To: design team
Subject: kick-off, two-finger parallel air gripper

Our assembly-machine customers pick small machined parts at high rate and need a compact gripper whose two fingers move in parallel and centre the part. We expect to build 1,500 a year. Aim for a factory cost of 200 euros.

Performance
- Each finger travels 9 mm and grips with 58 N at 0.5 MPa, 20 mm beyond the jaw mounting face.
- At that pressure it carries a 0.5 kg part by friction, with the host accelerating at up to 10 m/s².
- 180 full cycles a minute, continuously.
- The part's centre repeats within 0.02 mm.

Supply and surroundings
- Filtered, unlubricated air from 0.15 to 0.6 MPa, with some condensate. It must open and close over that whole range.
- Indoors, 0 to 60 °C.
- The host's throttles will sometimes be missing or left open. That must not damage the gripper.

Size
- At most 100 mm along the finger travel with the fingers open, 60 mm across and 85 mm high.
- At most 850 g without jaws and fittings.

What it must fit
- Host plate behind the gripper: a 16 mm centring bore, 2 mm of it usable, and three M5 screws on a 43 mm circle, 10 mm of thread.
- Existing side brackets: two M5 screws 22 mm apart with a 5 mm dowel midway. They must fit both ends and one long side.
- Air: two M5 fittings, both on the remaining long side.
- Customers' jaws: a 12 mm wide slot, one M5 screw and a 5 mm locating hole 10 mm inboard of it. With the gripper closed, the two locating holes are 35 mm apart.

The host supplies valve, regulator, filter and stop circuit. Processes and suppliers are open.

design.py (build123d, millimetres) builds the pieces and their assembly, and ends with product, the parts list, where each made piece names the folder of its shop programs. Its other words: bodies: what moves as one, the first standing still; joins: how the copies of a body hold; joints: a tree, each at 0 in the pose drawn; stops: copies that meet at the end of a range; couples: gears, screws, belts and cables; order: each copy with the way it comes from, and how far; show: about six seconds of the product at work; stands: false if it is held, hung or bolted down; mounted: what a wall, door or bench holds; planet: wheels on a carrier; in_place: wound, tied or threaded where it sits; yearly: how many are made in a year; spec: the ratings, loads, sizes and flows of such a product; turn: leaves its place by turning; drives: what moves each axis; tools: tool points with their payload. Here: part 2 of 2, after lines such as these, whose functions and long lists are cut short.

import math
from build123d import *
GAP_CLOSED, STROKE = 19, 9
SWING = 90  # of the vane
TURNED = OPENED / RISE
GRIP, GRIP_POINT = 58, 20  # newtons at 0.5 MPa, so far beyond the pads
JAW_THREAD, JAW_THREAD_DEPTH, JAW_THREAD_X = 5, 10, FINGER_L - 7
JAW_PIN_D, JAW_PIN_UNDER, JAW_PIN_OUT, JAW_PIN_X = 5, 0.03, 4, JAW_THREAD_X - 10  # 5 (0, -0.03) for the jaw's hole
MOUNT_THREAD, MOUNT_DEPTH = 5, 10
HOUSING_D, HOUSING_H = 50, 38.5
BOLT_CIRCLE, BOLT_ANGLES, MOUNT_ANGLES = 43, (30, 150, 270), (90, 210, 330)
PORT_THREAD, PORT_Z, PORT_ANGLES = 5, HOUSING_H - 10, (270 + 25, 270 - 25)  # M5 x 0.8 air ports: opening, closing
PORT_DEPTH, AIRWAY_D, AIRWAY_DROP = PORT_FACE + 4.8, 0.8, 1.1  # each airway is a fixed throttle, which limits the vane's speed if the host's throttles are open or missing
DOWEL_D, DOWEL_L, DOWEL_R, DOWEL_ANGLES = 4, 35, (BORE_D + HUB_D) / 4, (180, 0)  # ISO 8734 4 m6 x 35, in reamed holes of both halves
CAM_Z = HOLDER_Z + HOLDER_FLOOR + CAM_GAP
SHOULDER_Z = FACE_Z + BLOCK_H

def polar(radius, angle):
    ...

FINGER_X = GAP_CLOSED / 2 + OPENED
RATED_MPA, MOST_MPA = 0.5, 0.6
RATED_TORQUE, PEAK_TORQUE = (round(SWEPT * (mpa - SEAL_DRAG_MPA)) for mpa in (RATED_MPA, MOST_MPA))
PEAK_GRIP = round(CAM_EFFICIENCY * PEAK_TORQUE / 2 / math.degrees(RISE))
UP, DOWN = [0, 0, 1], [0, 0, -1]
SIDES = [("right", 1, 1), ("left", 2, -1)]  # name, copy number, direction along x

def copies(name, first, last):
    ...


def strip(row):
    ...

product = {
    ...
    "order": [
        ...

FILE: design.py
        {"group": "front half", "steps": [
            {"put": ["Front housing-1"]},
            {"put": ["Housing O-ring-1"], "from": UP, "travel": 10},
            {"put": copies("Stopper dowel", 1, 2), "from": UP, "travel": 10},
        ]},
        # the seal is stretched over one wing and worked round into its groove
        {"group": "stopper", "steps": [{"put": ["Stopper-1"]}, {"put": ["Stopper seal-1"], "from": [0, -1, 0], "travel": 15}]},
        # the greased pin roller goes onto its pin before that is pressed in
        *[{"group": f"{side} pin", "steps": [{"put": [f"Drive pin-{n}"]}, {"put": [f"Pin roller-{n}"], "from": DOWN, "travel": 15}]} for side, n, _ in SIDES],
        *[{"group": f"{side} finger", "steps": [
            {"put": [f"Finger-{n}"]},
            {"put": [f"Jaw pin-{n}"], "from": DOWN, "travel": 10},
            {"put": [f"@{side} pin"], "from": UP, "travel": 10},
            {"put": [f"End stop-{2 * n - 1}"], "from": [-way, 0, 0], "travel": 10},
            {"put": [f"End stop-{2 * n}"], "from": [way, 0, 0], "travel": 10},
        ]} for side, n, way in SIDES],
        # The guide is stacked on the rear bar's back. One gripper squeezes the bars with the preload of 100 N, while the other sets the holder
        # on its dowels and tightens the holder screws. From then on the guide is one cartridge, which is gripped by the bars' ends.
        {"group": "guide", "steps": [
            {"put": ["Guide bar-1"]},
            {"put": copies("Bar dowel", 1, 2), "from": UP, "travel": 10},
            *[{"put": put, "from": [0, -1, 0], "travel": 15}
              for put in (strip(1), strip(4), ["@right finger"], ["@left finger"], strip(2), strip(3), ["Guide bar-2"])],
            {"put": ["Guide holder-1"], "from": UP, "travel": 15},
            {"put": copies("Holder screw", 1, 4), "from": UP, "travel": 15},
        ]},
        {"put": ["Adapter block-1"]},
        {"put": ["Cam-1"], "turn": {"at": [0, 0, CAM_Z], "axis": UP, "angle": SWING - TURNED}, "from": DOWN, "travel": 30},
        {"put": ["@front half"], "from": UP, "travel": 15},
        {"put": ["@vane"], "from": UP, "travel": 55},
        {"put": ["@stopper"], "from": UP, "travel": 40},
        {"put": ["Rear housing-1"], "from": UP, "travel": 45},
        {"put": copies("Housing bolt", 1, 3), "from": UP, "travel": 50},
        {"put": ["Joint bolt-1"], "from": DOWN, "travel": 35},  # 2.8 N m, with the cam held by its slots
        {"put": ["@guide"], "from": DOWN, "travel": 25},
        {"put": copies("Preload screw", 1, 2), "from": [0, -1, 0], "travel": 12},  # 0.1 N m only: they seat the guide on the far wall and back up the front bar, and must not add to the preload
        {"put": copies("Guide screw", 1, 4), "from": DOWN, "travel": 30},
    ],
    "show": [
        {"move": {"vane": SWING - TURNED}, "seconds": 1.2},
        {"move": {"vane": -TURNED}, "seconds": 1.5},
        {"move": {"vane": SWING - TURNED}, "seconds": 0.8},
        {"move": {"vane": -TURNED}, "seconds": 0.8},
        {"move": {"vane": SWING - TURNED}, "seconds": 0.8},
        {"move": {"vane": 0}, "seconds": 1},
    ],
    "stands": False,
    "mounted": ["Rear housing-1"],  # by the rear face; three faces of the block serve as well
    "spec": {
        "size": [76, 54, 76],
        "grams": 760,
        "mates": [["Rear housing-1", f"PCD {BOLT_CIRCLE}"], ["Rear housing-1", f"M{PORT_THREAD}"], ["Adapter block-1", f"M{MOUNT_THREAD}"],
                  *[[f"Finger-{n}", f"M{JAW_THREAD}"] for n in (1, 2)]],
        # one shaft drives both fingers, so each is listed with half of its torque
        "work": [{"drive": "vane", "by": "fluid", "out": f"{side} finger", "travel": STROKE, "newtons": GRIP, "rated": RATED_TORQUE / 2} for side, _, _ in SIDES],
        "loads": [{"in": "Rear housing-1", "bar": 10 * MOST_MPA},
                  *[{"on": f"Finger-{n}", "newtons": PEAK_GRIP, "way": [way, 0, 0], "at": [way * FINGER_X, 0, JAW_PIN_OUT - GRIP_POINT]} for _, n, way in SIDES]],
        # each port feeds the room on its own side of the vane
        "flows": [{"of": "air", "bar": 10 * MOST_MPA, "bore": AIRWAY_D, "in": [*polar(HOUSING_D / 2 - PORT_DEPTH, port), SHOULDER_Z + PORT_Z],
                   "out": [*polar(DOWEL_R, 90 - way * (SWING / 2 + 20)), SHOULDER_Z + PORT_Z - AIRWAY_DROP]} for port, way in zip(PORT_ANGLES, (1, -1))],
    },
}
